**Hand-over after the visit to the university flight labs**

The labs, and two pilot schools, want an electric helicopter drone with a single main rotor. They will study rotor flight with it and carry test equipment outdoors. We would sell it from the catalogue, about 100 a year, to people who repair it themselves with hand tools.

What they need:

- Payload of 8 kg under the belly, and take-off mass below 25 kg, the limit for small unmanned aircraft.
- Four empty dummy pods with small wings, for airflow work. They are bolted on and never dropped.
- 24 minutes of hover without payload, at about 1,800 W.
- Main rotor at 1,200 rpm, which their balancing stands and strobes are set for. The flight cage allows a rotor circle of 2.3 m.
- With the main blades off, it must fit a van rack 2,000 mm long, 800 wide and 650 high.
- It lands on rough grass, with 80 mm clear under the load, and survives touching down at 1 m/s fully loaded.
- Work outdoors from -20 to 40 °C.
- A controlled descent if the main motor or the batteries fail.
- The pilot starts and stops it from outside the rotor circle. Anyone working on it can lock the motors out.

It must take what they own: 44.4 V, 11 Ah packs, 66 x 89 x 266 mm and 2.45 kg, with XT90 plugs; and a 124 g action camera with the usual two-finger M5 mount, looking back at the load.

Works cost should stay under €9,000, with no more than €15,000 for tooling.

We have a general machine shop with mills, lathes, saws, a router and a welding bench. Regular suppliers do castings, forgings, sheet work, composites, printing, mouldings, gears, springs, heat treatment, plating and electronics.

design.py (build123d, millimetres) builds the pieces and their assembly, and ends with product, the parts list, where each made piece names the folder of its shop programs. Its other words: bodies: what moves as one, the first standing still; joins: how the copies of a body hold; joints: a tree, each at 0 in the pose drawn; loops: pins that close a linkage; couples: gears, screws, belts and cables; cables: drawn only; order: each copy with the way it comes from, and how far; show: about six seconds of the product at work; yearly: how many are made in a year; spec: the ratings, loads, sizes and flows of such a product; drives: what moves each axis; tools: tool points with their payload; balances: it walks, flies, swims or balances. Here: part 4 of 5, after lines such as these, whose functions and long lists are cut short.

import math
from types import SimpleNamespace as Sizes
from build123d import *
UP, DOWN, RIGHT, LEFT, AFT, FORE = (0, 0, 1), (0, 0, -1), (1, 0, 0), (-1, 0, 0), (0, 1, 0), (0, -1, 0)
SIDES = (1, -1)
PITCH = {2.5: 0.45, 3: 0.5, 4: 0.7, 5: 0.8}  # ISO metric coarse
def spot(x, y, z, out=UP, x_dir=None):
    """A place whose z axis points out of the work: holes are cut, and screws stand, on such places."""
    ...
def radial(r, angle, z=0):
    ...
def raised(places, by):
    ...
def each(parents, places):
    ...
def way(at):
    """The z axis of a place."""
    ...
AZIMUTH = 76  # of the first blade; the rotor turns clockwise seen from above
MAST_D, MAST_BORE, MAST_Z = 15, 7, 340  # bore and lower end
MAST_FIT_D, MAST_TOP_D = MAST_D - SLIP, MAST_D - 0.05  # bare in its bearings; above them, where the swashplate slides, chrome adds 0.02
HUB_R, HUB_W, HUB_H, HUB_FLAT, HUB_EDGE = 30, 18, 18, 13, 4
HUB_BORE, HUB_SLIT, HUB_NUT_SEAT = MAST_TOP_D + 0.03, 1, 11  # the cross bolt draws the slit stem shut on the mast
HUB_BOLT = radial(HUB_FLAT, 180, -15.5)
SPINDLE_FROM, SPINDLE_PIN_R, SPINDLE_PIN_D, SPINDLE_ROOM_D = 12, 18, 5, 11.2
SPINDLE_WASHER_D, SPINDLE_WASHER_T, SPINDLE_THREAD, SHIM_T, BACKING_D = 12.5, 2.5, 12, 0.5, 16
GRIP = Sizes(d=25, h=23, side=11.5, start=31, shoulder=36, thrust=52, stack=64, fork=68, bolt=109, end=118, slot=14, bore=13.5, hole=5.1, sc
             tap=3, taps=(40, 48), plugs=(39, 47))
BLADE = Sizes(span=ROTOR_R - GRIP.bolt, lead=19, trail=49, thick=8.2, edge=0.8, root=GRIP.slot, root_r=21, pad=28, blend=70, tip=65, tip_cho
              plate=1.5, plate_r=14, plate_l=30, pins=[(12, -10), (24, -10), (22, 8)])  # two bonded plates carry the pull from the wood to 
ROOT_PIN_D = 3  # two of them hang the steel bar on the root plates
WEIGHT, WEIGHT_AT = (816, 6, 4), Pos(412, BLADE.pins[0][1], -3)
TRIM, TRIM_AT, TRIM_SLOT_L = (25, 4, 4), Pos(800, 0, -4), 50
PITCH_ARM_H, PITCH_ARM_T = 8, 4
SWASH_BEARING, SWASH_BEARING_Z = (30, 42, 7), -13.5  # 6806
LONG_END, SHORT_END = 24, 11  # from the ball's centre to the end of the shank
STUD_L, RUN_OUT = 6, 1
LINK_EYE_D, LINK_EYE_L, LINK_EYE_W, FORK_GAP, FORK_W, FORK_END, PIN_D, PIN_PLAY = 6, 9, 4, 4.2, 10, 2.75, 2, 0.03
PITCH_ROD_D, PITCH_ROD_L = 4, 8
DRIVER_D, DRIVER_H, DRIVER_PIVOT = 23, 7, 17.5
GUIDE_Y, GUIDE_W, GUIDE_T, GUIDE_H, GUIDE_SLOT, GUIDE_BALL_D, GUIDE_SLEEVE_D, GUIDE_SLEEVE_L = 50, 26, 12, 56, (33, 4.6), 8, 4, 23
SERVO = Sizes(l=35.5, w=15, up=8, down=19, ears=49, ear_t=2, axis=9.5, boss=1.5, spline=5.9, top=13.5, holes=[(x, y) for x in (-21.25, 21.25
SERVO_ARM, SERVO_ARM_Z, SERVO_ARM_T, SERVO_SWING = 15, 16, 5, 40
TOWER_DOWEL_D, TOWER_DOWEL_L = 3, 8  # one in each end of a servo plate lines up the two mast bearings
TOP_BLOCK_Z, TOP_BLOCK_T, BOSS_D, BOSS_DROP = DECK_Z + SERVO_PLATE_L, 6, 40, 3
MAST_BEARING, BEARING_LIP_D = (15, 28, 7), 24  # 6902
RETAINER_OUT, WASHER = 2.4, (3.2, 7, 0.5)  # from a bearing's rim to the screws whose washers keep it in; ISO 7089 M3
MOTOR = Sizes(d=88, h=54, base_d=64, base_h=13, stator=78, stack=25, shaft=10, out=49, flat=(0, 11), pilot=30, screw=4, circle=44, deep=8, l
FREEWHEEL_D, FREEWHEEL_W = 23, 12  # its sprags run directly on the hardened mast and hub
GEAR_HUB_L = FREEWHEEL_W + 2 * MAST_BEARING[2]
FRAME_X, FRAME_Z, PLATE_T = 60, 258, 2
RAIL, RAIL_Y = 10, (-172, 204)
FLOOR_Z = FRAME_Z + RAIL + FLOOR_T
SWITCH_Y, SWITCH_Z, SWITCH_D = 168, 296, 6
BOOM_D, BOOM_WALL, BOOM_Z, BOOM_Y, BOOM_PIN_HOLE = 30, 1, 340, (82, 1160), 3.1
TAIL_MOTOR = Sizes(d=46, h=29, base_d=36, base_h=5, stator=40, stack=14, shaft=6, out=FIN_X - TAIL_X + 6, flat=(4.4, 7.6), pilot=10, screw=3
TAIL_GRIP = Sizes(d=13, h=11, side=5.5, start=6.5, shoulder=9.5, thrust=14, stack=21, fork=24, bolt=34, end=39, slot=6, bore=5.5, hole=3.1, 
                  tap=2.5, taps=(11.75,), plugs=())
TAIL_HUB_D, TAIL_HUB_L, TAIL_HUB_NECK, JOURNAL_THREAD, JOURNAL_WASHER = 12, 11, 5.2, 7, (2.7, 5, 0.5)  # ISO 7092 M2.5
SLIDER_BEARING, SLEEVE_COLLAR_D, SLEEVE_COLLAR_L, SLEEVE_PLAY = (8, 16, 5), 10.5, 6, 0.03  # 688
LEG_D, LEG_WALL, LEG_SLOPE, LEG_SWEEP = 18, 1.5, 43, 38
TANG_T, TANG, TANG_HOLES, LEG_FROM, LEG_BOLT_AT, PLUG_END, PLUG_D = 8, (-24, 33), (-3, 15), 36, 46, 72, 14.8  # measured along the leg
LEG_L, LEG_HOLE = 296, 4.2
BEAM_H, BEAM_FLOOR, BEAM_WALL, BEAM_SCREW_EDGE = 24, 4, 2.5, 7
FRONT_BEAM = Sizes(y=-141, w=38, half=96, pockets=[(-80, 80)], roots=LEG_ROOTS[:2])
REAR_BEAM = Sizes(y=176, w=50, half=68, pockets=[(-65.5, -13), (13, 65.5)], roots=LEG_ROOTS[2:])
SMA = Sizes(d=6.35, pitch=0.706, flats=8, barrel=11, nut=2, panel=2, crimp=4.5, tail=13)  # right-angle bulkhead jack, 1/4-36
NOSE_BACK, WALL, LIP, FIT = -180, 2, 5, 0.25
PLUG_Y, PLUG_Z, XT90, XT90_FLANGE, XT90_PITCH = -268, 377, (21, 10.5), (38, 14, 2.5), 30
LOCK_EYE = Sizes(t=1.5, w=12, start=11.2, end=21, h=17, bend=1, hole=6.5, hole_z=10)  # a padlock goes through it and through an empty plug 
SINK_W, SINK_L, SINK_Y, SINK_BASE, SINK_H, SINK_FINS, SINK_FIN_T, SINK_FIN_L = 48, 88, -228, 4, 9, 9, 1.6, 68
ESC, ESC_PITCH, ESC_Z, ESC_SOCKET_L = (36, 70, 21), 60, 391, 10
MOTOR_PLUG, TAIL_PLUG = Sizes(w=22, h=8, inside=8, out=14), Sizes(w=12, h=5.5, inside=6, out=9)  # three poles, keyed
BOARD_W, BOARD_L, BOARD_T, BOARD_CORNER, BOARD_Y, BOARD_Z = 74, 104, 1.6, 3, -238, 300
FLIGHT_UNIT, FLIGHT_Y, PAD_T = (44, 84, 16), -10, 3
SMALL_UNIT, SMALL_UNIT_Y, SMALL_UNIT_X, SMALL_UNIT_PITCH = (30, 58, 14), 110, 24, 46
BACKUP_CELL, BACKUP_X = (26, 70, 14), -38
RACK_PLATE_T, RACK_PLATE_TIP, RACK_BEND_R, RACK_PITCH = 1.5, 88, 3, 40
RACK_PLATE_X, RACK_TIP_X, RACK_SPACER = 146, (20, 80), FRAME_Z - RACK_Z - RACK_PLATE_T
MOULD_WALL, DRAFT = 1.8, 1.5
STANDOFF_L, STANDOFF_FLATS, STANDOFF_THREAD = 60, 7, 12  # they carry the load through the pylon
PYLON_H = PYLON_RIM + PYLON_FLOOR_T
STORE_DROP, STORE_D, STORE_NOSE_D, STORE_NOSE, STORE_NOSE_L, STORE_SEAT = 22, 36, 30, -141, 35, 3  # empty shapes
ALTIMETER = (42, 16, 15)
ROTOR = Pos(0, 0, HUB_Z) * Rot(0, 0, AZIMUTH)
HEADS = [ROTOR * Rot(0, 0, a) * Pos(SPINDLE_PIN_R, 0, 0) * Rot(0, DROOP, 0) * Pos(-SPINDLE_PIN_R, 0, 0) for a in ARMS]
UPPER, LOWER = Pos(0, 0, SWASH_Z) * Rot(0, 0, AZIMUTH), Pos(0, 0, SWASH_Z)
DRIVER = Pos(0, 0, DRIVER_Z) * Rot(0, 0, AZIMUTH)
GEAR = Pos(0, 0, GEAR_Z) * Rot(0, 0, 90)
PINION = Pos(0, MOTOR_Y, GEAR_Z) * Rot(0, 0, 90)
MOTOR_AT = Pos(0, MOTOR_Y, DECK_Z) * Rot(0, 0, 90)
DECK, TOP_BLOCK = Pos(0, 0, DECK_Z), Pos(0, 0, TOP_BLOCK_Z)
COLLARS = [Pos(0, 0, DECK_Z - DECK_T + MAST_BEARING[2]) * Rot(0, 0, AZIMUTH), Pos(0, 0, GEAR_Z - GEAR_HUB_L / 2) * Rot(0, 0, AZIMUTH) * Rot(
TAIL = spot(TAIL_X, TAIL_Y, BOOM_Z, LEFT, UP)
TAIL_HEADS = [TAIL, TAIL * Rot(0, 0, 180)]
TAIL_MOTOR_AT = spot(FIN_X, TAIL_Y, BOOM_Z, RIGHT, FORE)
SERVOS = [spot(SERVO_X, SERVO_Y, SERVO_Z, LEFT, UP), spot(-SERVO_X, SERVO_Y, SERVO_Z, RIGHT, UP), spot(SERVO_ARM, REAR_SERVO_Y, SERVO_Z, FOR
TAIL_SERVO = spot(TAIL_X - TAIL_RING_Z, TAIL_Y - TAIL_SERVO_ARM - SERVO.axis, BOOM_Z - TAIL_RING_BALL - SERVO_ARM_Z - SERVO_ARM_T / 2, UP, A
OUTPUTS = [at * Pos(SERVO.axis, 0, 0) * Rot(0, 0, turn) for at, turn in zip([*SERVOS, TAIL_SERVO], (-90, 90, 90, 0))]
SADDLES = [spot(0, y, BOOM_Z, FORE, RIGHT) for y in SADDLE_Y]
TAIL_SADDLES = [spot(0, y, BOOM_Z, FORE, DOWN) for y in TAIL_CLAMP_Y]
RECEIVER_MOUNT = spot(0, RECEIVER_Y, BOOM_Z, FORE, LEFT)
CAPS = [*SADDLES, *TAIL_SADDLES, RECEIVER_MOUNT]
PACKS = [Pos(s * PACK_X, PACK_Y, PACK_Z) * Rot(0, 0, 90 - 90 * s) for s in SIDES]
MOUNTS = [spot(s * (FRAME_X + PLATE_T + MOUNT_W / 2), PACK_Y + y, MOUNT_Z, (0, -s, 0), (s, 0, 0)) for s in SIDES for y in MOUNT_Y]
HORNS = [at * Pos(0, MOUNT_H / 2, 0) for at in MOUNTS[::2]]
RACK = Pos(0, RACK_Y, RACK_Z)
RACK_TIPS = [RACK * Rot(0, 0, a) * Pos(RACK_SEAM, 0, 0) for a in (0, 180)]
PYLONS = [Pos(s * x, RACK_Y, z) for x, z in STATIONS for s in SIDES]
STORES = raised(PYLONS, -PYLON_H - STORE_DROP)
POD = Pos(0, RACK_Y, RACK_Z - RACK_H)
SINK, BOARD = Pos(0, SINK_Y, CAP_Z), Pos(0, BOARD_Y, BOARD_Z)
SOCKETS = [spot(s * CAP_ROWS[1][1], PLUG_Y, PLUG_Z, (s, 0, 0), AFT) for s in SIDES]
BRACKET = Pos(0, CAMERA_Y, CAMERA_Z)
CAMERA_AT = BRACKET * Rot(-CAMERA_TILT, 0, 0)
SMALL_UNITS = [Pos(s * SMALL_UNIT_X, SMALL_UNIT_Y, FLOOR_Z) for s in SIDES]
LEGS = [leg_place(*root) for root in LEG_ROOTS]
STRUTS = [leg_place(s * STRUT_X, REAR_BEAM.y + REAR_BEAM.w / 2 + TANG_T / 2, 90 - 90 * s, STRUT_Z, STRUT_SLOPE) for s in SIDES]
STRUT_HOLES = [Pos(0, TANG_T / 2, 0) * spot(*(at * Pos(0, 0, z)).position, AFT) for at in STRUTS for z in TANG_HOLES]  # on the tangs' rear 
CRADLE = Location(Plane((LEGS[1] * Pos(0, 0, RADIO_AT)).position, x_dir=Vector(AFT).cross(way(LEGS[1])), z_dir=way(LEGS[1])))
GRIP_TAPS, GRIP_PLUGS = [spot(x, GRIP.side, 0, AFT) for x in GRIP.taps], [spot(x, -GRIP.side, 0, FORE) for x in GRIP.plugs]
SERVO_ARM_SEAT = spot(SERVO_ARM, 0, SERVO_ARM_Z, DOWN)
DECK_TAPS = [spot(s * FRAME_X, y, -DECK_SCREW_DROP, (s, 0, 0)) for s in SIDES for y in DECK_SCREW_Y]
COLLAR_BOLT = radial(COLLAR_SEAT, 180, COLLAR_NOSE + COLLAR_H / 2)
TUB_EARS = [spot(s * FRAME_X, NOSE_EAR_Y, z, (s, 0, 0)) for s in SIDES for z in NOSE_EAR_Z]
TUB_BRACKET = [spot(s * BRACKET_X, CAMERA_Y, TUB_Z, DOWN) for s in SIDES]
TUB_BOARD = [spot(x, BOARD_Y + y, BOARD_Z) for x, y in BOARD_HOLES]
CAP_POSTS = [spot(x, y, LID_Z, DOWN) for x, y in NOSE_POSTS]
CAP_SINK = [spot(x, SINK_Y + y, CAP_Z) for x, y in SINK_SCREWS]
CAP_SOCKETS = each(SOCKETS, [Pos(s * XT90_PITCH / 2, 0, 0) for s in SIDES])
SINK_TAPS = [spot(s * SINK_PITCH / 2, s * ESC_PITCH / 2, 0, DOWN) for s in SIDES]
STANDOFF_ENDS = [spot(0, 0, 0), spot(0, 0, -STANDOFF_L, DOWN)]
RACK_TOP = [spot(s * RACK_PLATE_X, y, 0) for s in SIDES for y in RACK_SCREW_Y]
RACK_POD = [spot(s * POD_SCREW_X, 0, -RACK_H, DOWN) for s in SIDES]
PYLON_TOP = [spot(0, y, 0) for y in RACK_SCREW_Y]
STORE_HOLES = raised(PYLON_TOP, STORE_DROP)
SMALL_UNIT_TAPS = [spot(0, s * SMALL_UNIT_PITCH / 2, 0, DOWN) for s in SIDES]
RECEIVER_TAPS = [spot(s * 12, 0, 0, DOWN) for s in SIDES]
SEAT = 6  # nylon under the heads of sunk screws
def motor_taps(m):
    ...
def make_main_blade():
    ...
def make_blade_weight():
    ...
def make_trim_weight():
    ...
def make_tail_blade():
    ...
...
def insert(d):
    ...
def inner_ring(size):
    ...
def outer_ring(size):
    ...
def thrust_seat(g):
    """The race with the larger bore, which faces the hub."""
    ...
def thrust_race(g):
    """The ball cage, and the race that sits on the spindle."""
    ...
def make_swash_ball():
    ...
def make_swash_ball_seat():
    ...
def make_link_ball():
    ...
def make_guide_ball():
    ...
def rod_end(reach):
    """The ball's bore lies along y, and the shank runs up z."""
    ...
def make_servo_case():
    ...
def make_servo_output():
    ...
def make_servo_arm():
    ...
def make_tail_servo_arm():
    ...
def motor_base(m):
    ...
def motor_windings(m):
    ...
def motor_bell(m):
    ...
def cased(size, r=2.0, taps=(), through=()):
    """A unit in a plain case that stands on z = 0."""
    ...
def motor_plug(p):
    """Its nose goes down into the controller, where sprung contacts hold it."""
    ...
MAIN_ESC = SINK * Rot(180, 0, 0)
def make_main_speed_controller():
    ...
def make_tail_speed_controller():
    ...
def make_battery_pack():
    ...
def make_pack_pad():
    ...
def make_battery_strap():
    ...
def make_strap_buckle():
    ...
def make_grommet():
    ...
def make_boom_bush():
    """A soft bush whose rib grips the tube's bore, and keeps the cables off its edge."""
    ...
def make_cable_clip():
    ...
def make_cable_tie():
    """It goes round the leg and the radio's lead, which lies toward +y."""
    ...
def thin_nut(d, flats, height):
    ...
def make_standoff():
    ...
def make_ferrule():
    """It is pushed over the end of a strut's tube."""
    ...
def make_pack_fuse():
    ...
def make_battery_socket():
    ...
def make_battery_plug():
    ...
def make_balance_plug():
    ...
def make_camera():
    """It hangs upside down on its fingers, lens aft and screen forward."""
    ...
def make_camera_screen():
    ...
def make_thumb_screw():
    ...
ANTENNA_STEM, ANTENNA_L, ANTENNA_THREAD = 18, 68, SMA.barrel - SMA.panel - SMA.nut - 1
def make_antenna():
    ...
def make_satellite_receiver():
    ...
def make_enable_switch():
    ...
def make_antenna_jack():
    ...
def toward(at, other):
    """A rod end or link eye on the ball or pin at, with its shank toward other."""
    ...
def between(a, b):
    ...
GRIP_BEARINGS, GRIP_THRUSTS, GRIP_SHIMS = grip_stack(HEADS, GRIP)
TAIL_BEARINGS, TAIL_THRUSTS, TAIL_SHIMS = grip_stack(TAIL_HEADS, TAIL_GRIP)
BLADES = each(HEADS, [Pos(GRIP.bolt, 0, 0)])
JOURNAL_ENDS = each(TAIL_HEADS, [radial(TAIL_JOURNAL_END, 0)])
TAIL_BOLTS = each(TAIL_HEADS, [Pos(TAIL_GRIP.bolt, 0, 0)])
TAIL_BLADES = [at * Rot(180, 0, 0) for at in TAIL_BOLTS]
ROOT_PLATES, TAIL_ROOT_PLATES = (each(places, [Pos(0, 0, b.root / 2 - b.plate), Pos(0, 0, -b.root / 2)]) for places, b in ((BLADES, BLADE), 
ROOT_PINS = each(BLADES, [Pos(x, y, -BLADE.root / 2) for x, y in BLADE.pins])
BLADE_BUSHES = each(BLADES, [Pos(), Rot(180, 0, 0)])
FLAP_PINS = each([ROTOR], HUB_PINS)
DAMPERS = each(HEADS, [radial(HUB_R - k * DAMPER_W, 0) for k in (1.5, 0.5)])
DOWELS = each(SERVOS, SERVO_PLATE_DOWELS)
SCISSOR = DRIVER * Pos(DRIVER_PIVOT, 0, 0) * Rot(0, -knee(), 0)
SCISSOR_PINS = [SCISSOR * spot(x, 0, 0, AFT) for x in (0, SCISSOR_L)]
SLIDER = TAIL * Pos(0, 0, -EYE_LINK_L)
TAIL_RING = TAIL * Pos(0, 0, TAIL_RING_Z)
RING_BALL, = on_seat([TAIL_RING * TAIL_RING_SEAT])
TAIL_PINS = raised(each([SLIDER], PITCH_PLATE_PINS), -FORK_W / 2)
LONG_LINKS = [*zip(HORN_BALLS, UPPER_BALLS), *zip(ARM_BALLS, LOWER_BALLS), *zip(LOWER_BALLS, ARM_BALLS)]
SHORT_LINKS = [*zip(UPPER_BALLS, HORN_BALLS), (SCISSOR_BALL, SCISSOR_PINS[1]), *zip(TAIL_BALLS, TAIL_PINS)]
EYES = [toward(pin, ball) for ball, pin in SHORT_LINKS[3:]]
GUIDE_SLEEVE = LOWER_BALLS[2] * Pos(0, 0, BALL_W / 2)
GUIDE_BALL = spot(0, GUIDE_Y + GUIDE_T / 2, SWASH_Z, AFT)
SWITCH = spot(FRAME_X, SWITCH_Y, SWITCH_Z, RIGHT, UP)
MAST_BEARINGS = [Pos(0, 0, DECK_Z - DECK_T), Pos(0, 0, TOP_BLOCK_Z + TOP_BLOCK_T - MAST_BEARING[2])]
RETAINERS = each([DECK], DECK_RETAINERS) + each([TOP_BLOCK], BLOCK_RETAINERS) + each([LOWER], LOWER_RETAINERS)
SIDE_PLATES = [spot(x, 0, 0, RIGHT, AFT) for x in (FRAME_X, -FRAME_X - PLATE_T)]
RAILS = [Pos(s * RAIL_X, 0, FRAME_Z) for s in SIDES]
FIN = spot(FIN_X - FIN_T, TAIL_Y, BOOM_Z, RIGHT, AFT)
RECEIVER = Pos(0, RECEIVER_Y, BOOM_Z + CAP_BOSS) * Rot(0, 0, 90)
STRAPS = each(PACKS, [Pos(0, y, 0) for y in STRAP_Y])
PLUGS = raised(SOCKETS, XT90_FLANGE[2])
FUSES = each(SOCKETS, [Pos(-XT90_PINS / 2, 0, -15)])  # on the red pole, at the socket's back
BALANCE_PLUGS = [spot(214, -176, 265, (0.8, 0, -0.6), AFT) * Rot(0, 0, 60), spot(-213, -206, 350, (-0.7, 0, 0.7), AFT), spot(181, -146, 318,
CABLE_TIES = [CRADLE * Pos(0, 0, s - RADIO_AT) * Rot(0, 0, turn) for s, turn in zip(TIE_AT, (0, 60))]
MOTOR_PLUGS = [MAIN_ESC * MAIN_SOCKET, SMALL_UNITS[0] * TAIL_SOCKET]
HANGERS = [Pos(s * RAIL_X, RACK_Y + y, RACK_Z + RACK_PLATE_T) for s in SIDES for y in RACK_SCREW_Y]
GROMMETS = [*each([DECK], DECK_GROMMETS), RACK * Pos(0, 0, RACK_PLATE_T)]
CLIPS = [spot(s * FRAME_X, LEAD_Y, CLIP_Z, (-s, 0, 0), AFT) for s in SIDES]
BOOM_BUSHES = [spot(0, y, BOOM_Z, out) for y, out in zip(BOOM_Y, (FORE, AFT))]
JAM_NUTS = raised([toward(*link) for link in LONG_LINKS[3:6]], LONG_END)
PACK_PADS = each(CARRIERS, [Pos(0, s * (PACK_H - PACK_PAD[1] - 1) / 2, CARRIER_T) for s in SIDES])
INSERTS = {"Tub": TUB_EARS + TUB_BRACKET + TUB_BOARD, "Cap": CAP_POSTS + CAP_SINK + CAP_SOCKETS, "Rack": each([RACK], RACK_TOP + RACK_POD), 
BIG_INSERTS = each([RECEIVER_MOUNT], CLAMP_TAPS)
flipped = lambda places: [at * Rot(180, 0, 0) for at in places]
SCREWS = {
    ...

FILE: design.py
    "Collar set screw, thread lock": ("ISO4026 M4x6", [COLLARS[0] * radial(MAST_FIT_D / 2 + 6, 0, COLLAR_BOLT.position.Z)]),
    "Collar bolt, thread lock": ("ISO4762 M4x25", [COLLARS[1] * COLLAR_BOLT]),
    "Driver set screw, thread lock": ("ISO4026 M3x6", [DRIVER * radial(DRIVER_D / 2, 180)]),
    "Hub bolt, thread lock": ("ISO4762 M4x30", [ROTOR * HUB_BOLT]),
    "Spindle screw, thread lock": ("ISO4762 M5x12", each(HEADS, [radial(SPINDLE_END + SPINDLE_WASHER_T, 0)])),
    "Pitch arm screw, thread lock": ("ISO4762 M3x8", raised(each(HEADS, GRIP_TAPS), PITCH_ARM_T)),
    "Grease plug, thread lock": ("ISO7380 M3x4", each(HEADS, GRIP_PLUGS)),
    "Blade bolt": ("ISO4762 M5x32", raised(BLADES, GRIP.h / 2)),
    "Tail set screw, thread lock": ("ISO4026 M3x4", [TAIL * radial(TAIL_MOTOR.shaft / 2 - 0.5 + 4, 270)]),
    "Journal screw, thread lock": ("ISO4762 M2.5x6", raised(JOURNAL_ENDS, JOURNAL_WASHER[2])),
    "Tail blade bolt": ("ISO4762 M3x18", raised(TAIL_BOLTS, TAIL_GRIP.h / 2)),
    "Nose screw, thread lock": ("ISO7380 M3x6", raised(TUB_EARS, PLATE_T)),
    "Board screw, thread lock": ("ISO7380 M3x6", raised(TUB_BOARD, BOARD_T)),
    "Post screw, thread lock": ("ISO4762 M3x12", raised(CAP_POSTS, WALL + SEAT)),
    "Sink screw, thread lock": ("ISO7380 M3x8", raised(CAP_SINK, SINK_BASE)),
    "Controller screw, thread lock": ("ISO4762 M3x25", raised(each([SINK], SINK_TAPS), ESC[2])),
    "Socket screw, thread lock": ("ISO7380 M3x8", raised(CAP_SOCKETS[::2], XT90_FLANGE[2] + LOCK_EYE.t) + raised(CAP_SOCKETS[1::2], XT90_FLANGE[2])),
    "Bracket screw, thread lock": ("ISO4762 M3x8", raised(TUB_BRACKET, BRACKET_T)),
    "Plate screw, thread lock": ("ISO7380 M3x6", raised(each([RACK], RACK_TOP) + INSERTS["Tip"], RACK_PLATE_T)),
    "Hanger screw, thread lock": ("ISO4762 M4x35", flipped(raised(HANGERS, -RACK_PLATE_T - SEAT))),
    "Pylon screw, nylon patch": ("ISO4762 M4x16", raised(each(PYLONS, PYLON_TOP), SEAT)),
    "Store screw, nylon patch": ("ISO4762 M4x12", flipped(raised(each(STORES, STORE_HOLES), -STORE_SEAT))),
    "Pod screw, thread lock": ("ISO4762 M3x10", raised(each([RACK], RACK_POD), SEAT)),
}
SHANKS = {"Hub bolt, thread lock": 22, "Blade bolt": GRIP.h, "Tail blade bolt": TAIL_GRIP.h}  # these are plain for so far under the head, so that no thread lies in shear
BLADE_WASHER = (5.3, 10, 1)  # ISO 7089 M5
BLADE_WASHERS, TAIL_BLADE_WASHERS = flipped(raised(BLADES, -GRIP.h / 2)), raised(TAIL_BLADES, TAIL_GRIP.h / 2)
DECK_WASHERS = raised(each([DECK], DECK_TAPS), PLATE_T)
NUTS = {"Leg nut": (4, flipped(raised(SCREWS["Leg bolt"][1], -LEG_D))), "Blade nut": (5, raised(BLADE_WASHERS, BLADE_WASHER[2])), "Tail blade nut": (3, raised(TAIL_BLADE_WASHERS, WASHER[2])),
        "Strut nut": (4, flipped(raised(STRUT_HOLES, -TANG_T - BEAM_WALL))),
        "Hub nut": (4, [ROTOR * radial(HUB_NUT_SEAT, 0, HUB_BOLT.position.Z)]), "Camera nut": (5, [BRACKET * spot(-FINGERS_W / 2, 0, 0, LEFT)])}


def placed(piece, places):
    return [at * piece for at in places]


def screws(name):
    return placed(screw(SCREWS[name][0]), SCREWS[name][1])


def nuts(name):
    return placed(lock_nut(NUTS[name][0]), NUTS[name][1])


if __name__ == "__main__":
    assembly = Compound(children=[
        *placed(make_side_plate(), SIDE_PLATES),  # Side plate
        *placed(make_belly_rail(), RAILS),  # Belly rail
        Pos(0, 0, FRAME_Z + RAIL) * make_floor_plate(),  # Floor plate-1
        *placed(make_boom_saddle(), SADDLES),  # Boom saddle
        DECK * make_deck(),  # Deck-1
        *placed(make_servo_plate(), SERVOS),  # Servo plate
        *placed(dowel(TOWER_DOWEL_D, TOWER_DOWEL_L), raised(DOWELS, -TOWER_DOWEL_L / 2)),  # Tower dowel
        TOP_BLOCK * make_top_block(),  # Top block-1
        spot(0, GUIDE_Y + GUIDE_T, TOP_BLOCK_Z, FORE, RIGHT) * make_swash_guide(),  # Swash guide-1
        *placed(outer_ring(MAST_BEARING), MAST_BEARINGS),  # Mast bearing outer ring
        *placed(inner_ring(MAST_BEARING), MAST_BEARINGS),  # Mast bearing inner ring
        MOTOR_AT * motor_base(MOTOR),  # Motor base-1
        MOTOR_AT * motor_windings(MOTOR),  # Motor stator-1
        MOTOR_AT * motor_bell(MOTOR),  # Motor bell-1
        PINION * make_pinion(),  # Pinion-1
        GEAR * make_main_gear(),  # Main gear-1
        GEAR * make_gear_hub(),  # Gear hub-1
        *placed(ring(*MAST_BEARING), [GEAR * Pos(0, 0, z) for z in (-GEAR_HUB_L / 2, FREEWHEEL_W / 2)]),  # Gear hub bearing
        GEAR * ring(MAST_FIT_D, FREEWHEEL_D, FREEWHEEL_W, -FREEWHEEL_W / 2),  # Freewheel-1
        GEAR * Pos(0, 0, GEAR_HUB_L / 2) * make_gear_spacer(),  # Gear spacer-1
        Pos(0, 0, MAST_Z) * Rot(0, 0, AZIMUTH) * make_mast(),  # Mast-1
        *placed(make_mast_collar(), COLLARS),  # Mast collar
        *placed(make_servo_case(), [*SERVOS, TAIL_SERVO]),  # Servo case
        *placed(make_servo_output(), OUTPUTS),  # Servo output
        *placed(make_servo_arm(), OUTPUTS[:3]),  # Servo arm
        OUTPUTS[3] * make_tail_servo_arm(),  # Tail servo arm-1
        UPPER * make_swash_ball(),  # Swash ball-1
        UPPER * make_swash_ball_seat(),  # Swash ball seat-1

        UPPER * make_upper_ring(),  # Upper ring-1
        LOWER * make_lower_ring(),  # Lower ring-1
        LOWER * Pos(0, 0, SWASH_BEARING_Z) * inner_ring(SWASH_BEARING),  # Swash bearing inner ring-1
        LOWER * Pos(0, 0, SWASH_BEARING_Z) * outer_ring(SWASH_BEARING),  # Swash bearing outer ring-1
        GUIDE_SLEEVE * make_guide_sleeve(),  # Guide sleeve-1
        GUIDE_BALL * make_guide_ball(),  # Guide ball-1
        DRIVER * make_driver_collar(),  # Driver collar-1
        SCISSOR * make_scissor_arm(),  # Scissor arm-1
        *placed(ring(0, PIN_D, FORK_W), raised(SCISSOR_PINS + TAIL_PINS, -FORK_W / 2)),  # Link pin
        *placed(make_link_eye(), EYES),  # Link eye
        *placed(rod_end(LONG_END), [toward(a, b) for a, b in LONG_LINKS]),  # Long rod end
        *placed(make_link_ball(), [a for a, b in LONG_LINKS]),  # Long rod end ball
        *placed(rod_end(SHORT_END), [toward(a, b) for a, b in SHORT_LINKS]),  # Short rod end
        *placed(make_link_ball(), [a for a, b in SHORT_LINKS]),  # Short rod end ball
        *placed(make_pitch_rod(), raised([between(a, b) for a, b in LONG_LINKS[:3]], (LONG_END - SHORT_END) / 2)),  # Pitch rod
        ROTOR * make_hub(),  # Hub-1
        *placed(make_spindle(), HEADS),  # Spindle
        *placed(dowel(SPINDLE_PIN_D, HUB_W), raised(FLAP_PINS, -HUB_W)),  # Spindle pin
        *placed(make_damper(), DAMPERS),  # Damper
        *placed(inner_ring(GRIP.bearing), GRIP_BEARINGS),  # Grip bearing inner ring
        *placed(outer_ring(GRIP.bearing), GRIP_BEARINGS),  # Grip bearing outer ring
        *placed(thrust_seat(GRIP), GRIP_THRUSTS),  # Thrust bearing seat
        *placed(thrust_race(GRIP), GRIP_THRUSTS),  # Thrust bearing race
        *placed(ring(GRIP.bearing[0] + 0.05, BACKING_D, GRIP.backing), raised(GRIP_THRUSTS, GRIP.thrust_w)),  # Backing ring
        *placed(ring(GRIP.bearing[0] + 0.05, SPINDLE_WASHER_D, SHIM_T), GRIP_SHIMS),  # Grip shim
        *placed(make_spindle_washer(), each(HEADS, [radial(SPINDLE_END, 0)])),  # Spindle washer
        *placed(make_blade_grip(), HEADS),  # Blade grip
        *placed(make_pitch_arm(), HEADS),  # Pitch arm
        *placed(make_main_blade(), BLADES),  # Main blade
        *placed(make_root_plate(), ROOT_PLATES),  # Root plate
        *placed(dowel(ROOT_PIN_D, BLADE.root), ROOT_PINS),  # Root pin
        *placed(make_blade_bush(), BLADE_BUSHES),  # Blade bush
        *placed(make_blade_weight(), each(BLADES, [WEIGHT_AT])),  # Blade weight
        *placed(make_trim_weight(), each(BLADES, [TRIM_AT])),  # Trim weight
        Pos(0, BOOM_Y[0], BOOM_Z) * make_tail_boom(),  # Tail boom-1
        *placed(make_boom_bush(), BOOM_BUSHES),  # Boom bush
        *placed(make_grommet(), GROMMETS),  # Grommet
        *placed(make_cable_clip(), CLIPS),  # Cable clip
        *placed(make_boom_cap(), CAPS),  # Boom cap
        *placed(make_tail_saddle(), TAIL_SADDLES),  # Tail saddle
        FIN * make_tail_fin(),  # Tail fin-1
        TAIL_SERVO * make_tail_servo_plate(),  # Tail servo plate-1
        TAIL_MOTOR_AT * motor_base(TAIL_MOTOR),  # Tail motor base-1
        TAIL_MOTOR_AT * motor_windings(TAIL_MOTOR),  # Tail motor stator-1
        TAIL_MOTOR_AT * motor_bell(TAIL_MOTOR),  # Tail motor bell-1
        SLIDER * make_pitch_sleeve(),  # Pitch sleeve-1
        SLIDER * make_pitch_plate(),  # Pitch plate-1
        TAIL_RING * make_pitch_ring(),  # Pitch ring-1
        SLIDER * Pos(0, 0, SLEEVE_END) * inner_ring(SLIDER_BEARING),  # Slider bearing inner ring-1
        SLIDER * Pos(0, 0, SLEEVE_END) * outer_ring(SLIDER_BEARING),  # Slider bearing outer ring-1
        RING_BALL * make_link_ball(),  # Pitch ring ball-1
        TAIL * make_tail_hub(),  # Tail hub-1
        *placed(make_tail_grip(), TAIL_HEADS),  # Tail grip
        *placed(inner_ring(TAIL_GRIP.bearing), TAIL_BEARINGS),  # Tail bearing inner ring
        *placed(outer_ring(TAIL_GRIP.bearing), TAIL_BEARINGS),  # Tail bearing outer ring
        *placed(thrust_seat(TAIL_GRIP), TAIL_THRUSTS),  # Tail thrust bearing seat
        *placed(thrust_race(TAIL_GRIP), TAIL_THRUSTS),  # Tail thrust bearing race
        *placed(ring(TAIL_GRIP.bearing[0] + 0.05, TAIL_HUB_NECK, SHIM_T), TAIL_SHIMS),  # Tail shim
        *placed(ring(*JOURNAL_WASHER), JOURNAL_ENDS),  # Journal washer
        *placed(make_tail_blade(), TAIL_BLADES),  # Tail blade
        *placed(make_tail_root_plate(), TAIL_ROOT_PLATES),  # Tail root plate
        *placed(make_tail_bush(), TAIL_BLADES),  # Tail bush
        RECEIVER_MOUNT * make_receiver_mount(),  # Receiver mount-1
        RECEIVER * make_satellite_receiver(),  # Satellite receiver-1
        beam_place(FRONT_BEAM) * make_front_beam(),  # Front beam-1
        beam_place(REAR_BEAM) * make_rear_beam(),  # Rear beam-1
        *placed(make_leg_plug(), LEGS + STRUTS),  # Leg plug
        *placed(make_leg_tube(), LEGS + STRUTS),  # Leg tube
        *placed(make_ferrule(), each(STRUTS, [Pos(0, 0, LEG_FROM + LEG_L)])),  # Ferrule
        *placed(make_foot(), FEET),  # Foot
        CRADLE * make_radio_cradle(),  # Radio cradle-1
        CRADLE * RADIO_SEAT * cased((18, 28, 7)),  # Radio-1
        CRADLE * ANTENNA_SEAT * make_antenna(),  # Antenna-1
        CRADLE * JACK_SEAT * make_antenna_jack(),  # Antenna jack-1
        CRADLE * JACK_SEAT * Pos(0, 0, SMA.panel) * thin_nut(SMA.d, SMA.flats, SMA.nut),  # Jack nut-1
        *placed(make_cable_tie(), CABLE_TIES),  # Cable tie
        *placed(make_battery_mount(), MOUNTS),  # Battery mount
        *placed(make_carrier_horn(), HORNS),  # Carrier horn
        *placed(make_battery_carrier(), CARRIERS),  # Battery carrier
        *placed(make_pack_pad(), PACK_PADS),  # Pack pad
        *placed(make_battery_pack(), PACKS),  # Battery pack
        *placed(make_battery_strap(), STRAPS),  # Battery strap
        *placed(make_strap_buckle(), STRAPS),  # Strap buckle
        *placed(make_battery_plug(), PLUGS),  # Battery plug
        *placed(make_balance_plug(), BALANCE_PLUGS),  # Balance plug
        Pos(0, 0, 0) * make_nose_tub(),  # Nose tub-1
        Pos(0, 0, 0) * make_nose_lid(),  # Nose lid-1
        Pos(0, 0, 0) * make_nose_cap(),  # Nose cap-1
        *placed(make_battery_socket(), SOCKETS),  # Battery socket
        *placed(make_lock_eye(), PLUGS),  # Lock eye
        *placed(make_pack_fuse(), FUSES),  # Pack fuse
        SINK * make_heat_sink(),  # Heat sink-1
        MAIN_ESC * make_main_speed_controller(),  # Main speed controller-1
        MOTOR_PLUGS[0] * motor_plug(MOTOR_PLUG),  # Motor plug-1
        BOARD * make_power_board(),  # Power board-1
        Pos(0, FLIGHT_Y, FLOOR_Z) * make_damping_pad(),  # Damping pad-1
        Pos(0, FLIGHT_Y, FLOOR_Z + PAD_T) * cased(FLIGHT_UNIT, 4),  # Flight controller-1
        SMALL_UNITS[0] * make_tail_speed_controller(),  # Tail speed controller-1
        MOTOR_PLUGS[1] * motor_plug(TAIL_PLUG),  # Tail motor plug-1
        SMALL_UNITS[1] * cased(SMALL_UNIT, taps=SMALL_UNIT_TAPS),  # Servo regulator-1
        Pos(BACKUP_X, FLIGHT_Y, FLOOR_Z) * cased(BACKUP_CELL),  # Backup cell-1
        SWITCH * make_enable_switch(),  # Enable switch-1
        SWITCH * Pos(0, 0, PLATE_T) * thin_nut(SWITCH_D, 9, 2),  # Switch nut-1
        BRACKET * make_camera_bracket(),  # Camera bracket-1
        CAMERA_AT * make_camera(),  # Camera-1
        CAMERA_AT * make_camera_screen(),  # Camera screen-1
        BRACKET * spot(FINGERS_W / 2, 0, 0, RIGHT) * make_thumb_screw(),  # Thumb screw-1
        RACK * make_rack_centre(),  # Rack centre-1
        *placed(make_rack_tip(), RACK_TIPS),  # Rack tip
        RACK * make_rack_plate(),  # Rack plate-1
        *placed(ring(4.3, 8, RACK_SPACER), HANGERS),  # Rack spacer
        *placed(make_pylon(), PYLONS),  # Pylon
        *placed(make_standoff(), raised(each(PYLONS, PYLON_TOP), -MOULD_WALL)),  # Standoff
        *placed(make_pylon_floor(), raised(PYLONS, -PYLON_H)),  # Pylon floor
        *placed(make_store_top(), STORES),  # Store top
        *placed(make_store_belly(), STORES),  # Store belly
        POD * make_belly_pod(),  # Belly pod-1
        ALTIMETER_AT * cased(ALTIMETER),  # Laser altimeter-1
        *placed(insert(3), sum(INSERTS.values(), [])),  # Small insert
        *placed(insert(4), BIG_INSERTS),  # Large insert
        *screws("Rail screw, thread lock"),  # Rail screw, thread lock
        *screws("Floor screw, thread lock"),  # Floor screw, thread lock
        *screws("Saddle screw, thread lock"),  # Saddle screw, thread lock
        *placed(ring(*WASHER), DECK_WASHERS),  # Deck washer
        *screws("Deck screw, thread lock"),  # Deck screw, thread lock
        *screws("Mount screw, thread lock"),  # Mount screw, thread lock
        *screws("Carrier screw, thread lock"),  # Carrier screw, thread lock
        *screws("Horn screw, thread lock"),  # Horn screw, thread lock
        *screws("Unit screw, thread lock"),  # Unit screw, thread lock
        *screws("Beam screw, thread lock"),  # Beam screw, thread lock
        *screws("Fork screw, thread lock"),  # Fork screw, thread lock
        *screws("Leg bolt"),  # Leg bolt
        *screws("Strut screw"),  # Strut screw
        *screws("Cradle screw, thread lock"),  # Cradle screw, thread lock
        *screws("Cap screw, thread lock"),  # Cap screw, thread lock
        *screws("Boom pin, thread lock"),  # Boom pin, thread lock
        *screws("Receiver screw, nylon patch"),  # Receiver screw, nylon patch
        *screws("Fin screw, thread lock"),  # Fin screw, thread lock
        *screws("Tail motor screw, thread lock"),  # Tail motor screw, thread lock
        *screws("Shelf screw, thread lock"),  # Shelf screw, thread lock
        *screws("Motor screw, thread lock"),  # Motor screw, thread lock
        *screws("Tower screw, thread lock"),  # Tower screw, thread lock
        *screws("Block screw, thread lock"),  # Block screw, thread lock
        *placed(ring(*WASHER), RETAINERS),  # Retainer washer
        *screws("Retainer screw, thread lock"),  # Retainer screw, thread lock
        *screws("Servo screw, thread lock"),  # Servo screw, thread lock
        *screws("Arm screw, thread lock"),  # Arm screw, thread lock
        *screws("Link screw, thread lock"),  # Link screw, thread lock
        *screws("Tail link screw, thread lock"),  # Tail link screw, thread lock
        *screws("Guide pin, thread lock"),  # Guide pin, thread lock
        *screws("Guide screw, thread lock"),  # Guide screw, thread lock
        *screws("Servo rod"),  # Servo rod
        *placed(thin_nut(2.5, 5, 1.25), JAM_NUTS),  # Jam nut
        *screws("Gear screw, thread lock"),  # Gear screw, thread lock
        *screws("Pinion set screw, thread lock"),  # Pinion set screw, thread lock
        *screws("Collar set screw, thread lock"),  # Collar set screw, thread lock
        *screws("Collar bolt, thread lock"),  # Collar bolt, thread lock
        *screws("Driver set screw, thread lock"),  # Driver set screw, thread lock
        *screws("Hub bolt, thread lock"),  # Hub bolt, thread lock
        *screws("Spindle screw, thread lock"),  # Spindle screw, thread lock
        *screws("Pitch arm screw, thread lock"),  # Pitch arm screw, thread lock
        *screws("Grease plug, thread lock"),  # Grease plug, thread lock
        *screws("Blade bolt"),  # Blade bolt
        *screws("Tail set screw, thread lock"),  # Tail set screw, thread lock
        *screws("Journal screw, thread lock"),  # Journal screw, thread lock
        *screws("Tail blade bolt"),  # Tail blade bolt
        *screws("Nose screw, thread lock"),  # Nose screw, thread lock
        *screws("Board screw, thread lock"),  # Board screw, thread lock
        *screws("Post screw, thread lock"),  # Post screw, thread lock
        *screws("Sink screw, thread lock"),  # Sink screw, thread lock
        *screws("Controller screw, thread lock"),  # Controller screw, thread lock
        *screws("Socket screw, thread lock"),  # Socket screw, thread lock
        *screws("Bracket screw, thread lock"),  # Bracket screw, thread lock
        *screws("Plate screw, thread lock"),  # Plate screw, thread lock
        *screws("Hanger screw, thread lock"),  # Hanger screw, thread lock
        *screws("Pylon screw, nylon patch"),  # Pylon screw, nylon patch
        *screws("Store screw, nylon patch"),  # Store screw, nylon patch
        *screws("Pod screw, thread lock"),  # Pod screw, thread lock
        *nuts("Leg nut"),  # Leg nut
        *nuts("Strut nut"),  # Strut nut
        *nuts("Hub nut"),  # Hub nut
        *placed(ring(*BLADE_WASHER), BLADE_WASHERS),  # Blade washer
        *placed(ring(*WASHER), TAIL_BLADE_WASHERS),  # Tail blade washer
        *nuts("Blade nut"),  # Blade nut
        *nuts("Tail blade nut"),  # Tail blade nut
        *nuts("Camera nut"),  # Camera nut
    ])


# ================================================================ product
def of(name, *numbers):
    return [f"{name}-{n}" for n in numbers or (1,)]


def first(name, n, start=1):
    return of(name, *range(start, start + n))


def all_screws(name):
    return first(name, len(SCREWS[name][1]))


def xyz(v):
    return [round(c, 4) for c in (v.position if isinstance(v, Location) else v)]


def x_of(at):
    return Plane(at).x_dir


def put(copies, come=UP, travel=40, **more):
    return {"put": [copies] if isinstance(copies, str) else copies, "from": xyz(come), "travel": travel, **more}


def start(copy):
    return {"put": [copy]}


def group(name, *steps):
    return {"group": name, "steps": list(steps)}


def fit(name, places, numbers=(), travel=25):
    """Each copy goes in along its own axis."""
    return [put(f"{name}-{n}", way(places[n - 1]), travel) for n in numbers or range(1, len(places) + 1)]


def drive(name, *numbers):
    return fit(name, SCREWS[name][1], numbers, float(SCREWS[name][0].split("x")[1]) + 2)


def made(name, material, finish, **more):
    return {name: {"folder": name.lower().replace(" ", "_"), "material": material, "finish": finish, **more}}


def bought(name, what, finish, material, grams, **more):
    return {name: {"bought": what, "finish": finish, "material": material, "grams": grams, **more}}


def threads(places, d, depth, male=False):
    return [{"male": male, "d": d, "pitch": PITCH[d], "from": xyz(at), "to": xyz(at * Pos(0, 0, -depth))} for at in places]


def sma_thread(male, z0, z1):
    return [{"male": male, "d": SMA.d, "pitch": SMA.pitch, "from": [0, 0, z0], "to": [0, 0, z1]}]


def shanked(name, plain):
    size = SCREWS[name][0].split()[1]
    d, length = map(int, size[1:].split("x"))
    grams = round(0.00617 * (d ** 2 * length + 0.8 * HEAD_D[d] ** 2 * d), 1)
    return bought(name, f"shanked socket bolt {size}, class 12.9, plain for {plain}", ZINC, "steel", grams, threads=threads([spot(0, 0, -plain)], d, length - plain, True))


def bearing(name, what, grams=None):
    return {f"{name} {side} ring": {"bought": what, **({"material": "bearing steel", "finish": "steel", "grams": grams * share} if grams else {})} for side, share in (("inner", 0.4), ("outer", 0.6))}


ALU, HARD_ALU, SHEET, ALLOY, NYLON = "aluminium 6061-T6", "aluminium 7075-T6", "aluminium 5052-H32", "alloy steel 42CrMo4", "PA12"
BLACK, BRIGHT, ZINC, GREY, CHARCOAL = "black anodised", "aluminium", "zinc steel", "#8794a3 paint", "#26272c plastic"
MAIN_MOTOR = "brushless outrunner motor 7825, 150 KV, 44.4 V, 3 kW, 5 kW peak, shaft 10, sensorless"
SMALL_MOTOR = "brushless outrunner motor 4014, 160 KV, 44.4 V, 500 W, long shaft 6, sensorless"
SERVO_NAME = "brushless servo 35.5 x 15, metal gears, magnetic encoder, 8.4 V, 2.5 N m"
CAMERA_NAME, STRAP_NAME = "action camera with its own cell", "hook-and-loop strap 20 mm with steel buckle"
SWIVEL_ARM = "servo arm, 25-tooth spline, 16 mm, with swivel ball 6"
BALL_JOINT = "spherical plain bearing 15 x 26 x 12, PTFE-lined"
LONG_NAME, SHORT_NAME = "rod end M2.5, ball 6, nylon, 24 long", "rod end M2.5, ball 6, steel, 11 long"
THRUST_NAME, TAIL_THRUST_NAME = "thrust ball bearing F10-18M, 10 x 18 x 5.5", "thrust ball bearing F4-8M, 4 x 8 x 3.5"
RED_HEADS = ("Pitch arm screw, thread lock", "Grease plug, thread lock", "Retainer screw, thread lock", "Sink screw, thread lock")

pieces = {
    **made("Side plate", HARD_ALU, BLACK), **made("Belly rail", HARD_ALU, BLACK), **made("Floor plate", SHEET, BLACK), **made("Boom saddle", ALU, BLACK), **made("Deck", HARD_ALU, BLACK),
    **made("Servo plate", ALU, BLACK), **made("Top block", HARD_ALU, BLACK), **made("Swash guide", "acetal (POM)", "black plastic"),
    **made("Pinion", ALLOY, "blackened steel"), **made("Main gear", "acetal (POM)", "white plastic"), **made("Gear hub", "case-hardening steel 16MnCr5", "blackened steel"), **made("Gear spacer", HARD_ALU, BRIGHT),
    **made("Mast", ALLOY, "chrome"), **made("Mast collar", HARD_ALU, BRIGHT),
    **made("Upper ring", HARD_ALU, BRIGHT), **made("Lower ring", HARD_ALU, BRIGHT), **made("Guide sleeve", "brass C360", "brass"), **made("Driver collar", HARD_ALU, BRIGHT), **made("Scissor arm", HARD_ALU, BLACK),
    **made("Link eye", "stainless steel 303", "stainless steel", threads=threads([spot(0, 0, LINK_EYE_L + STUD_L)], 2.5, STUD_L - RUN_OUT, True)),
    **made("Pitch rod", "stainless steel 303", "stainless steel", threads=threads([spot(0, 0, s * (PITCH_ROD_L / 2 + STUD_L), (0, 0, s)) for s in SIDES], 2.5, STUD_L - RUN_OUT, True)),
    **made("Hub", HARD_ALU, BRIGHT), **made("Spindle", ALLOY, ZINC), **made("Spindle washer", ALLOY, ZINC),
    **made("Blade grip", HARD_ALU, BLACK), **made("Pitch arm", HARD_ALU, BLACK), **made("Main blade", "spruce", "#1d2a3d paint"), **made("Blade bush", "brass C360", "brass"), **made("Blade weight", "steel C45", ZINC),
    **made("Tail boom", ALU, BLACK), **made("Boom cap", ALU, BLACK), **made("Tail saddle", ALU, BLACK), **made("Tail fin", HARD_ALU, BLACK), **made("Tail servo plate", ALU, BLACK),
    **made("Pitch sleeve", "brass C360", "brass"), **made("Pitch plate", HARD_ALU, BRIGHT), **made("Pitch ring", HARD_ALU, BRIGHT), **made("Tail hub", ALLOY, ZINC),
    **made("Tail grip", HARD_ALU, BRIGHT), **made("Tail blade", "spruce", "#b9bcc6 paint"), **made("Receiver mount", NYLON, CHARCOAL),
    **made("Front beam", HARD_ALU, BLACK), **made("Rear beam", HARD_ALU, BLACK), **made("Leg plug", HARD_ALU, BLACK), **made("Leg tube", HARD_ALU, BLACK), **made("Foot", HARD_ALU, BLACK), **made("Radio cradle", NYLON, CHARCOAL),
    **made("Battery mount", ALU, BLACK), **made("Carrier horn", NYLON, "#85888e plastic"), **made("Battery carrier", SHEET, BLACK),
    **made("Nose tub", NYLON, GREY), **made("Nose lid", NYLON, GREY), **made("Nose cap", NYLON, GREY), **made("Heat sink", ALU, BLACK), **made("Lock eye", SHEET, "red anodised"), **made("Power board", "FR4", "green"), **made("Damping pad", "foam", "black foam"),
    **made("Camera bracket", NYLON, CHARCOAL), **made("Rack centre", NYLON, CHARCOAL), **made("Rack tip", NYLON, CHARCOAL), **made("Rack plate", SHEET, BLACK), **made("Belly pod", NYLON, CHARCOAL),
    **made("Pylon", "ASA", CHARCOAL), **made("Pylon floor", "ASA", CHARCOAL), **made("Store top", "ASA", CHARCOAL), **made("Store belly", "ASA", CHARCOAL),
    **made("Root plate", HARD_ALU, BLACK), **made("Trim weight", "brass C360", "brass"), **made("Tail root plate", HARD_ALU, BLACK), **made("Tail bush", "brass C360", "brass"),
    **bought("Motor base", MAIN_MOTOR, BLACK, "aluminium", 110, threads=threads(motor_taps(MOTOR), MOTOR.screw, MOTOR.deep)),
    **bought("Motor stator", MAIN_MOTOR, "copper", "copper on silicon steel", 360), **bought("Motor bell", MAIN_MOTOR, BLACK, "steel and aluminium", 290),
    **bought("Tail motor base", SMALL_MOTOR, BLACK, "aluminium", 20, threads=threads(motor_taps(TAIL_MOTOR), TAIL_MOTOR.screw, TAIL_MOTOR.deep)),
    **bought("Tail motor stator", SMALL_MOTOR, "copper", "copper on silicon steel", 75), **bought("Tail motor bell", SMALL_MOTOR, "grey anodised", "steel and aluminium", 70),
    **bought("Servo case", SERVO_NAME, BLACK, "aluminium", 41), **bought("Servo output", SERVO_NAME, "steel", "steel", 2, threads=threads([spot(0, 0, SERVO.top)], 3, 6)),
    **bought("Servo arm", "servo arm, 25-tooth spline, 15 mm, tapped M2.5", BLACK, "aluminium", 3, threads=threads([SERVO_ARM_SEAT], 2.5, SERVO_ARM_T)),
    **bought("Tail servo arm", SWIVEL_ARM, "black plastic", "nylon", 1),
    **bearing("Mast bearing", "BEARING 6902"), **bearing("Grip bearing", "BEARING 6800"), **bearing("Slider bearing", "BEARING 688"),
    **bearing("Swash bearing", "thin section bearing 30 x 42 x 7, radial, 2.9 kN", 25), **bearing("Tail bearing", "ball bearing MR84-2Z, 4 x 8 x 3", 0.6),
    "Gear hub bearing": {"bought": "BEARING 6902"},
    **bought("Freewheel", "sprag freewheel insert 15 x 23 x 12, 60 N m", "steel", "bearing steel", 12),
    **bought("Thrust bearing seat", THRUST_NAME, "steel", "bearing steel", 2), **bought("Thrust bearing race", THRUST_NAME, "steel", "bearing steel", 3.3),
    **bought("Tail thrust bearing seat", TAIL_THRUST_NAME, "steel", "bearing steel", 0.2), **bought("Tail thrust bearing race", TAIL_THRUST_NAME, "steel", "bearing steel", 0.4),
    **bought("Grip shim", "shim ring 10 x 12.5 x 0.5", "steel", "stainless steel", 0.17), **bought("Tail shim", "shim ring 4 x 5.2 x 0.5", "steel", "stainless steel", 0.03),
    **bought("Backing ring", "shim ring 10 x 16 x 1, steel, DIN 988", "steel", "steel", 0.96),
    "Damper": {"bought": "ORING 10x2.5", "material": "rubber NBR 90 Shore A", "finish": "black rubber"}, **bought("Spindle pin", "hardened dowel pin 5 m6 x 18, steel, ISO 8734", "steel", "hardened steel", 2.7),
    "Root pin": {"bought": "ISO2338 3x14"}, "Tower dowel": {"bought": "ISO2338 3x8"},
    "Deck washer": {"bought": "ISO7089 M3", "finish": "red paint"}, "Blade washer": {"bought": "ISO7089 M5", "finish": ZINC}, "Tail blade washer": {"bought": "ISO7089 M3", "finish": ZINC},
    **bought("Swash ball", BALL_JOINT, "chrome", "bearing steel", 15), **bought("Swash ball seat", BALL_JOINT, "steel", "steel, PTFE-lined", 11),
    **bought("Long rod end", LONG_NAME, "black plastic", "nylon", 0.6, threads=threads([spot(0, 0, LONG_END)], 2.5, 11)), **bought("Long rod end ball", LONG_NAME, "chrome", "stainless steel", 0.6),
    **bought("Short rod end", SHORT_NAME, "stainless steel", "stainless steel", 1.2, threads=threads([spot(0, 0, SHORT_END)], 2.5, SHORT_END - 5.2)), **bought("Short rod end ball", SHORT_NAME, "chrome", "stainless steel", 0.6),
    **bought("Pitch ring ball", SWIVEL_ARM, "chrome", "stainless steel", 0.6), **bought("Guide ball", "link ball 8, bore 4", "chrome", "stainless steel", 1.3),
    **bought("Journal washer", "small washer ISO 7092 M2.5, 2.7 x 5 x 0.5, hardened", ZINC, "steel", 0.05), "Retainer washer": {"bought": "ISO7089 M3", "finish": "red paint"},
    "Jam nut": {"bought": "ISO4035 M2.5", "finish": ZINC}, "Link pin": {"bought": "ISO2338 2x10"}, "Small insert": {"bought": "INSERT M3x4"}, "Large insert": {"bought": "INSERT M4x6"},
    **bought("Enable switch", "toggle switch 30 V 3 A, sealed, with locking lever, bush M6 x 0.75", "chrome", "nylon and brass", 5, threads=[{"male": True, "d": SWITCH_D, "pitch": 0.75, "from": [0, 0, 8], "to": [0, 0, 0]}]),
    **bought("Switch nut", "panel nut M6 x 0.75", "chrome", "brass", 0.7, threads=[{"male": False, "d": SWITCH_D, "pitch": 0.75, "from": [0, 0, 2], "to": [0, 0, 0]}]),
    **bought("Antenna jack", "SMA bulkhead jack, right angle, crimp, 1/4-36", "brass", "brass", 6, threads=sma_thread(True, SMA.barrel, 0)),
    **bought("Jack nut", "SMA panel nut 1/4-36", "brass", "brass", 0.4, threads=sma_thread(False, SMA.nut, 0)), **bought("Cable tie", "cable tie 3.6 x 140, nylon, 180 N", "black plastic", "nylon", 0.4, flexible=True),
    **bought("Pack pad", "self-adhesive hook-and-loop tape, 16 wide, both halves", "black fabric", "fabric", 3),
    **bought("Backup cell", "lithium polymer pack 2S 7.4 V 1 Ah 25 C, with protection board and thermistor", "#15161a plastic", "lithium polymer cells", 55),
    **bought("Motor plug", "motor plug, 3 poles, keyed, 6 mm contacts, 120 A", "black plastic", "nylon and brass", 12), **bought("Tail motor plug", "motor plug, 3 poles, keyed, 30 A", "#f2c032 plastic", "nylon and brass", 2),
    **bought("Battery pack", "lithium polymer pack 12S 44.4 V 11 Ah 15 C, with protection board and thermistor", "#15161a plastic", "lithium polymer cells", 2450),
    **bought("Battery strap", STRAP_NAME, "black fabric", "fabric", 7, flexible=True), **bought("Strap buckle", STRAP_NAME, "zinc steel", "steel", 3),
    **bought("Battery plug", "XT90-S anti-spark plug, 90 A", "#f2c032 plastic", "nylon and brass", 9), **bought("Battery socket", "XT90 panel socket, 90 A", "black plastic", "nylon and brass", 9),
    **bought("Balance plug", "balance plug, 7 pins, 2.5 mm pitch", "black plastic", "nylon", 1.5),
    **bought("Pack fuse", "strip fuse 100 A, 58 V DC, opens within 10 s at 200 A, in an insulating sleeve", "black plastic", "nylon and brass", 12),
    **bought("Main speed controller", "brushless speed controller with governor, 80 V 120 A", BLACK, "aluminium", 130),
    **bought("Tail speed controller", "brushless speed controller, 80 V 25 A", BLACK, "aluminium", 45, threads=threads(SMALL_UNIT_TAPS, 3, 6)),
    **bought("Servo regulator", "step-down regulator, up to 80 V in, 8.4 V 20 A out, with changeover to a backup cell", "red anodised", "aluminium", 45, threads=threads(SMALL_UNIT_TAPS, 3, 6)),
    **bought("Flight controller", "flight controller with gyros, accelerometers and barometer, 5 V 3 W, second supply from its 20 A servo rail", "black plastic", "ABS", 60),
    **bought("Satellite receiver", "satellite receiver with compass, 5 V 1 W", "black plastic", "ASA", 32, threads=threads(RECEIVER_TAPS, 3, 6)),
    **bought("Laser altimeter", "laser altimeter, 5 V 1 W", "black plastic", "ABS", 11), **bought("Radio", "radio modem 900 MHz, 5 V 2 W", "#c4c9d0 plastic", "ASA", 10),
    **bought("Antenna", "dipole antenna 900 MHz, hinged, SMA", "black plastic", "TPE", 10, threads=sma_thread(False, 0, ANTENNA_THREAD)),
    **bought("Camera", CAMERA_NAME, "#3c3d42 plastic", "PC", 120), **bought("Camera screen", CAMERA_NAME, "#0b0f17 plastic", "glass", 4),
    **bought("Thumb screw", "camera thumb screw M5", "black plastic", "stainless steel and nylon", 9, threads=threads([spot(0, 0, 0)], 5, 22, True)),
    **bought("Standoff", "aluminium hexagon standoff M4 x 60, both ends tapped, 7 across flats", BRIGHT, "aluminium", 6, threads=threads(STANDOFF_ENDS, 4, STANDOFF_THREAD)),
    **bought("Grommet", "rubber grommet for an 8 mm hole, 8 x 5, 1.5 mm panel", "black rubber", "rubber", 0.45, flexible=True), **bought("Cable clip", "self-adhesive cable clip, 6 mm", "black plastic", "nylon", 0.5),
    **bought("Boom bush", "ribbed rubber cable bush for a bore of 28", "black rubber", "rubber", 1.2),
    **bought("Ferrule", "rubber ferrule for an 18 mm tube", "black rubber", "rubber", 8),
    **bought("Rack spacer", "aluminium round spacer M4 x 20, plain, outside 8", BLACK, "aluminium", 2),

    **{name: {"bought": size, "finish": "red paint" if name in RED_HEADS else ZINC} for name, (size, _) in SCREWS.items() if name not in SHANKS},
    **{name: piece for item in SHANKS.items() for name, piece in shanked(*item).items()},
    **{name: {"bought": f"ISO10511 M{d}", "finish": ZINC} for name, (d, _) in NUTS.items()},
}

TWO, THREE, FOUR = (1, 2), (1, 2, 3), (1, 2, 3, 4)
pair = lambda name, k: of(name, 2 * k - 1, 2 * k)
root_pins = lambda k: first("Root pin", len(BLADE.pins), len(BLADE.pins) * (k - 1) + 1)
bodies = {
    "frame": [],
    "motor": ["Motor bell-1", "Pinion-1", "Pinion set screw, thread lock-1"],
    "rotor": ["Mast-1", "Main gear-1", "Gear hub-1", "Freewheel-1", "Gear spacer-1", "Hub-1", "Hub bolt, thread lock-1", "Hub nut-1", "Collar bolt, thread lock-1", "Collar set screw, thread lock-1", "Driver collar-1", "Driver set screw, thread lock-1", *all_screws("Gear screw, thread lock"),
              *[c for name in ("Mast collar", "Mast bearing inner ring", "Gear hub bearing") for c in first(name, 2)], *first("Grip bearing inner ring", 6), *first("Damper", 6),
              *[c for name in ("Spindle", "Spindle pin", "Thrust bearing race", "Backing ring", "Grip shim", "Spindle washer", "Spindle screw, thread lock") for c in first(name, 3)]],
    **{f"grip {k}": [*[f"{name}-{k}" for name in ("Blade grip", "Pitch arm", "Thrust bearing seat", "Long rod end ball", "Link screw, thread lock", "Blade bolt", "Blade washer", "Blade nut")],
                     *[c for name in ("Grip bearing outer ring", "Pitch arm screw, thread lock", "Grease plug, thread lock") for c in pair(name, k)]] for k in THREE},
    **{f"blade {k}": [f"Main blade-{k}", f"Blade weight-{k}", f"Trim weight-{k}", *pair("Root plate", k), *pair("Blade bush", k), *root_pins(k)] for k in THREE},
    **{f"pitch link {k}": [f"Long rod end-{k}", f"Pitch rod-{k}", f"Short rod end-{k}"] for k in THREE},
    "swash ball": ["Swash ball-1"],
    "upper ring": ["Upper ring-1", "Swash ball seat-1", "Swash bearing inner ring-1", *first("Short rod end ball", 4), *of("Link screw, thread lock", 4, 5, 6, 12)],
    "lower ring": ["Lower ring-1", "Swash bearing outer ring-1", "Guide sleeve-1", "Guide pin, thread lock-1", *first("Long rod end ball", 3, 7), *of("Link screw, thread lock", 10, 11), *first("Retainer washer", 3, 10), *first("Retainer screw, thread lock", 3, 10)],
    "guide ball": ["Guide ball-1"],
    "scissor arm": ["Scissor arm-1", *first("Link pin", 2)],
    "scissor link": ["Link eye-1", "Short rod end-4"],
    **{f"servo arm {k}": [f"Servo output-{k}", f"Servo arm-{k}", f"Arm screw, thread lock-{k}", f"Long rod end ball-{k + 3}", f"Link screw, thread lock-{k + 6}"] for k in THREE},
    **{f"servo link {k}": [*of("Long rod end", k + 3, k + 6), f"Servo rod-{k}", f"Jam nut-{k}"] for k in THREE},
    "tail rotor": ["Tail motor bell-1", "Tail hub-1", "Tail set screw, thread lock-1", *first("Tail bearing inner ring", 4), *[c for name in ("Tail thrust bearing race", "Tail shim", "Journal washer", "Journal screw, thread lock") for c in first(name, 2)]],
    **{f"tail grip {k}": [*[f"{name}-{k}" for name in ("Tail grip", "Tail thrust bearing seat", "Tail blade", "Tail bush", "Tail blade bolt", "Tail blade washer", "Tail blade nut", "Tail link screw, thread lock")],
                          f"Short rod end ball-{k + 4}", *pair("Tail bearing outer ring", k), *pair("Tail root plate", k)] for k in TWO},
    **{f"tail link {k}": [f"Link eye-{k + 1}", f"Short rod end-{k + 4}"] for k in TWO},
    "tail slider": ["Pitch sleeve-1", "Pitch plate-1", "Slider bearing inner ring-1", *of("Link pin", 3, 4)],
    "pitch ring": ["Pitch ring-1", "Slider bearing outer ring-1", "Pitch ring ball-1", "Link screw, thread lock-13"],
    "tail servo arm": ["Servo output-4", "Tail servo arm-1", "Arm screw, thread lock-4"],
}


def joint(name, kind, on, moves, at, axis, span=None, **more):
    return {"name": name, "type": kind, "on": on, "moves": moves, "at": xyz(at), "axis": xyz(axis), **({"range": span} if span else {}), **more}


either = lambda v: [-v, v]
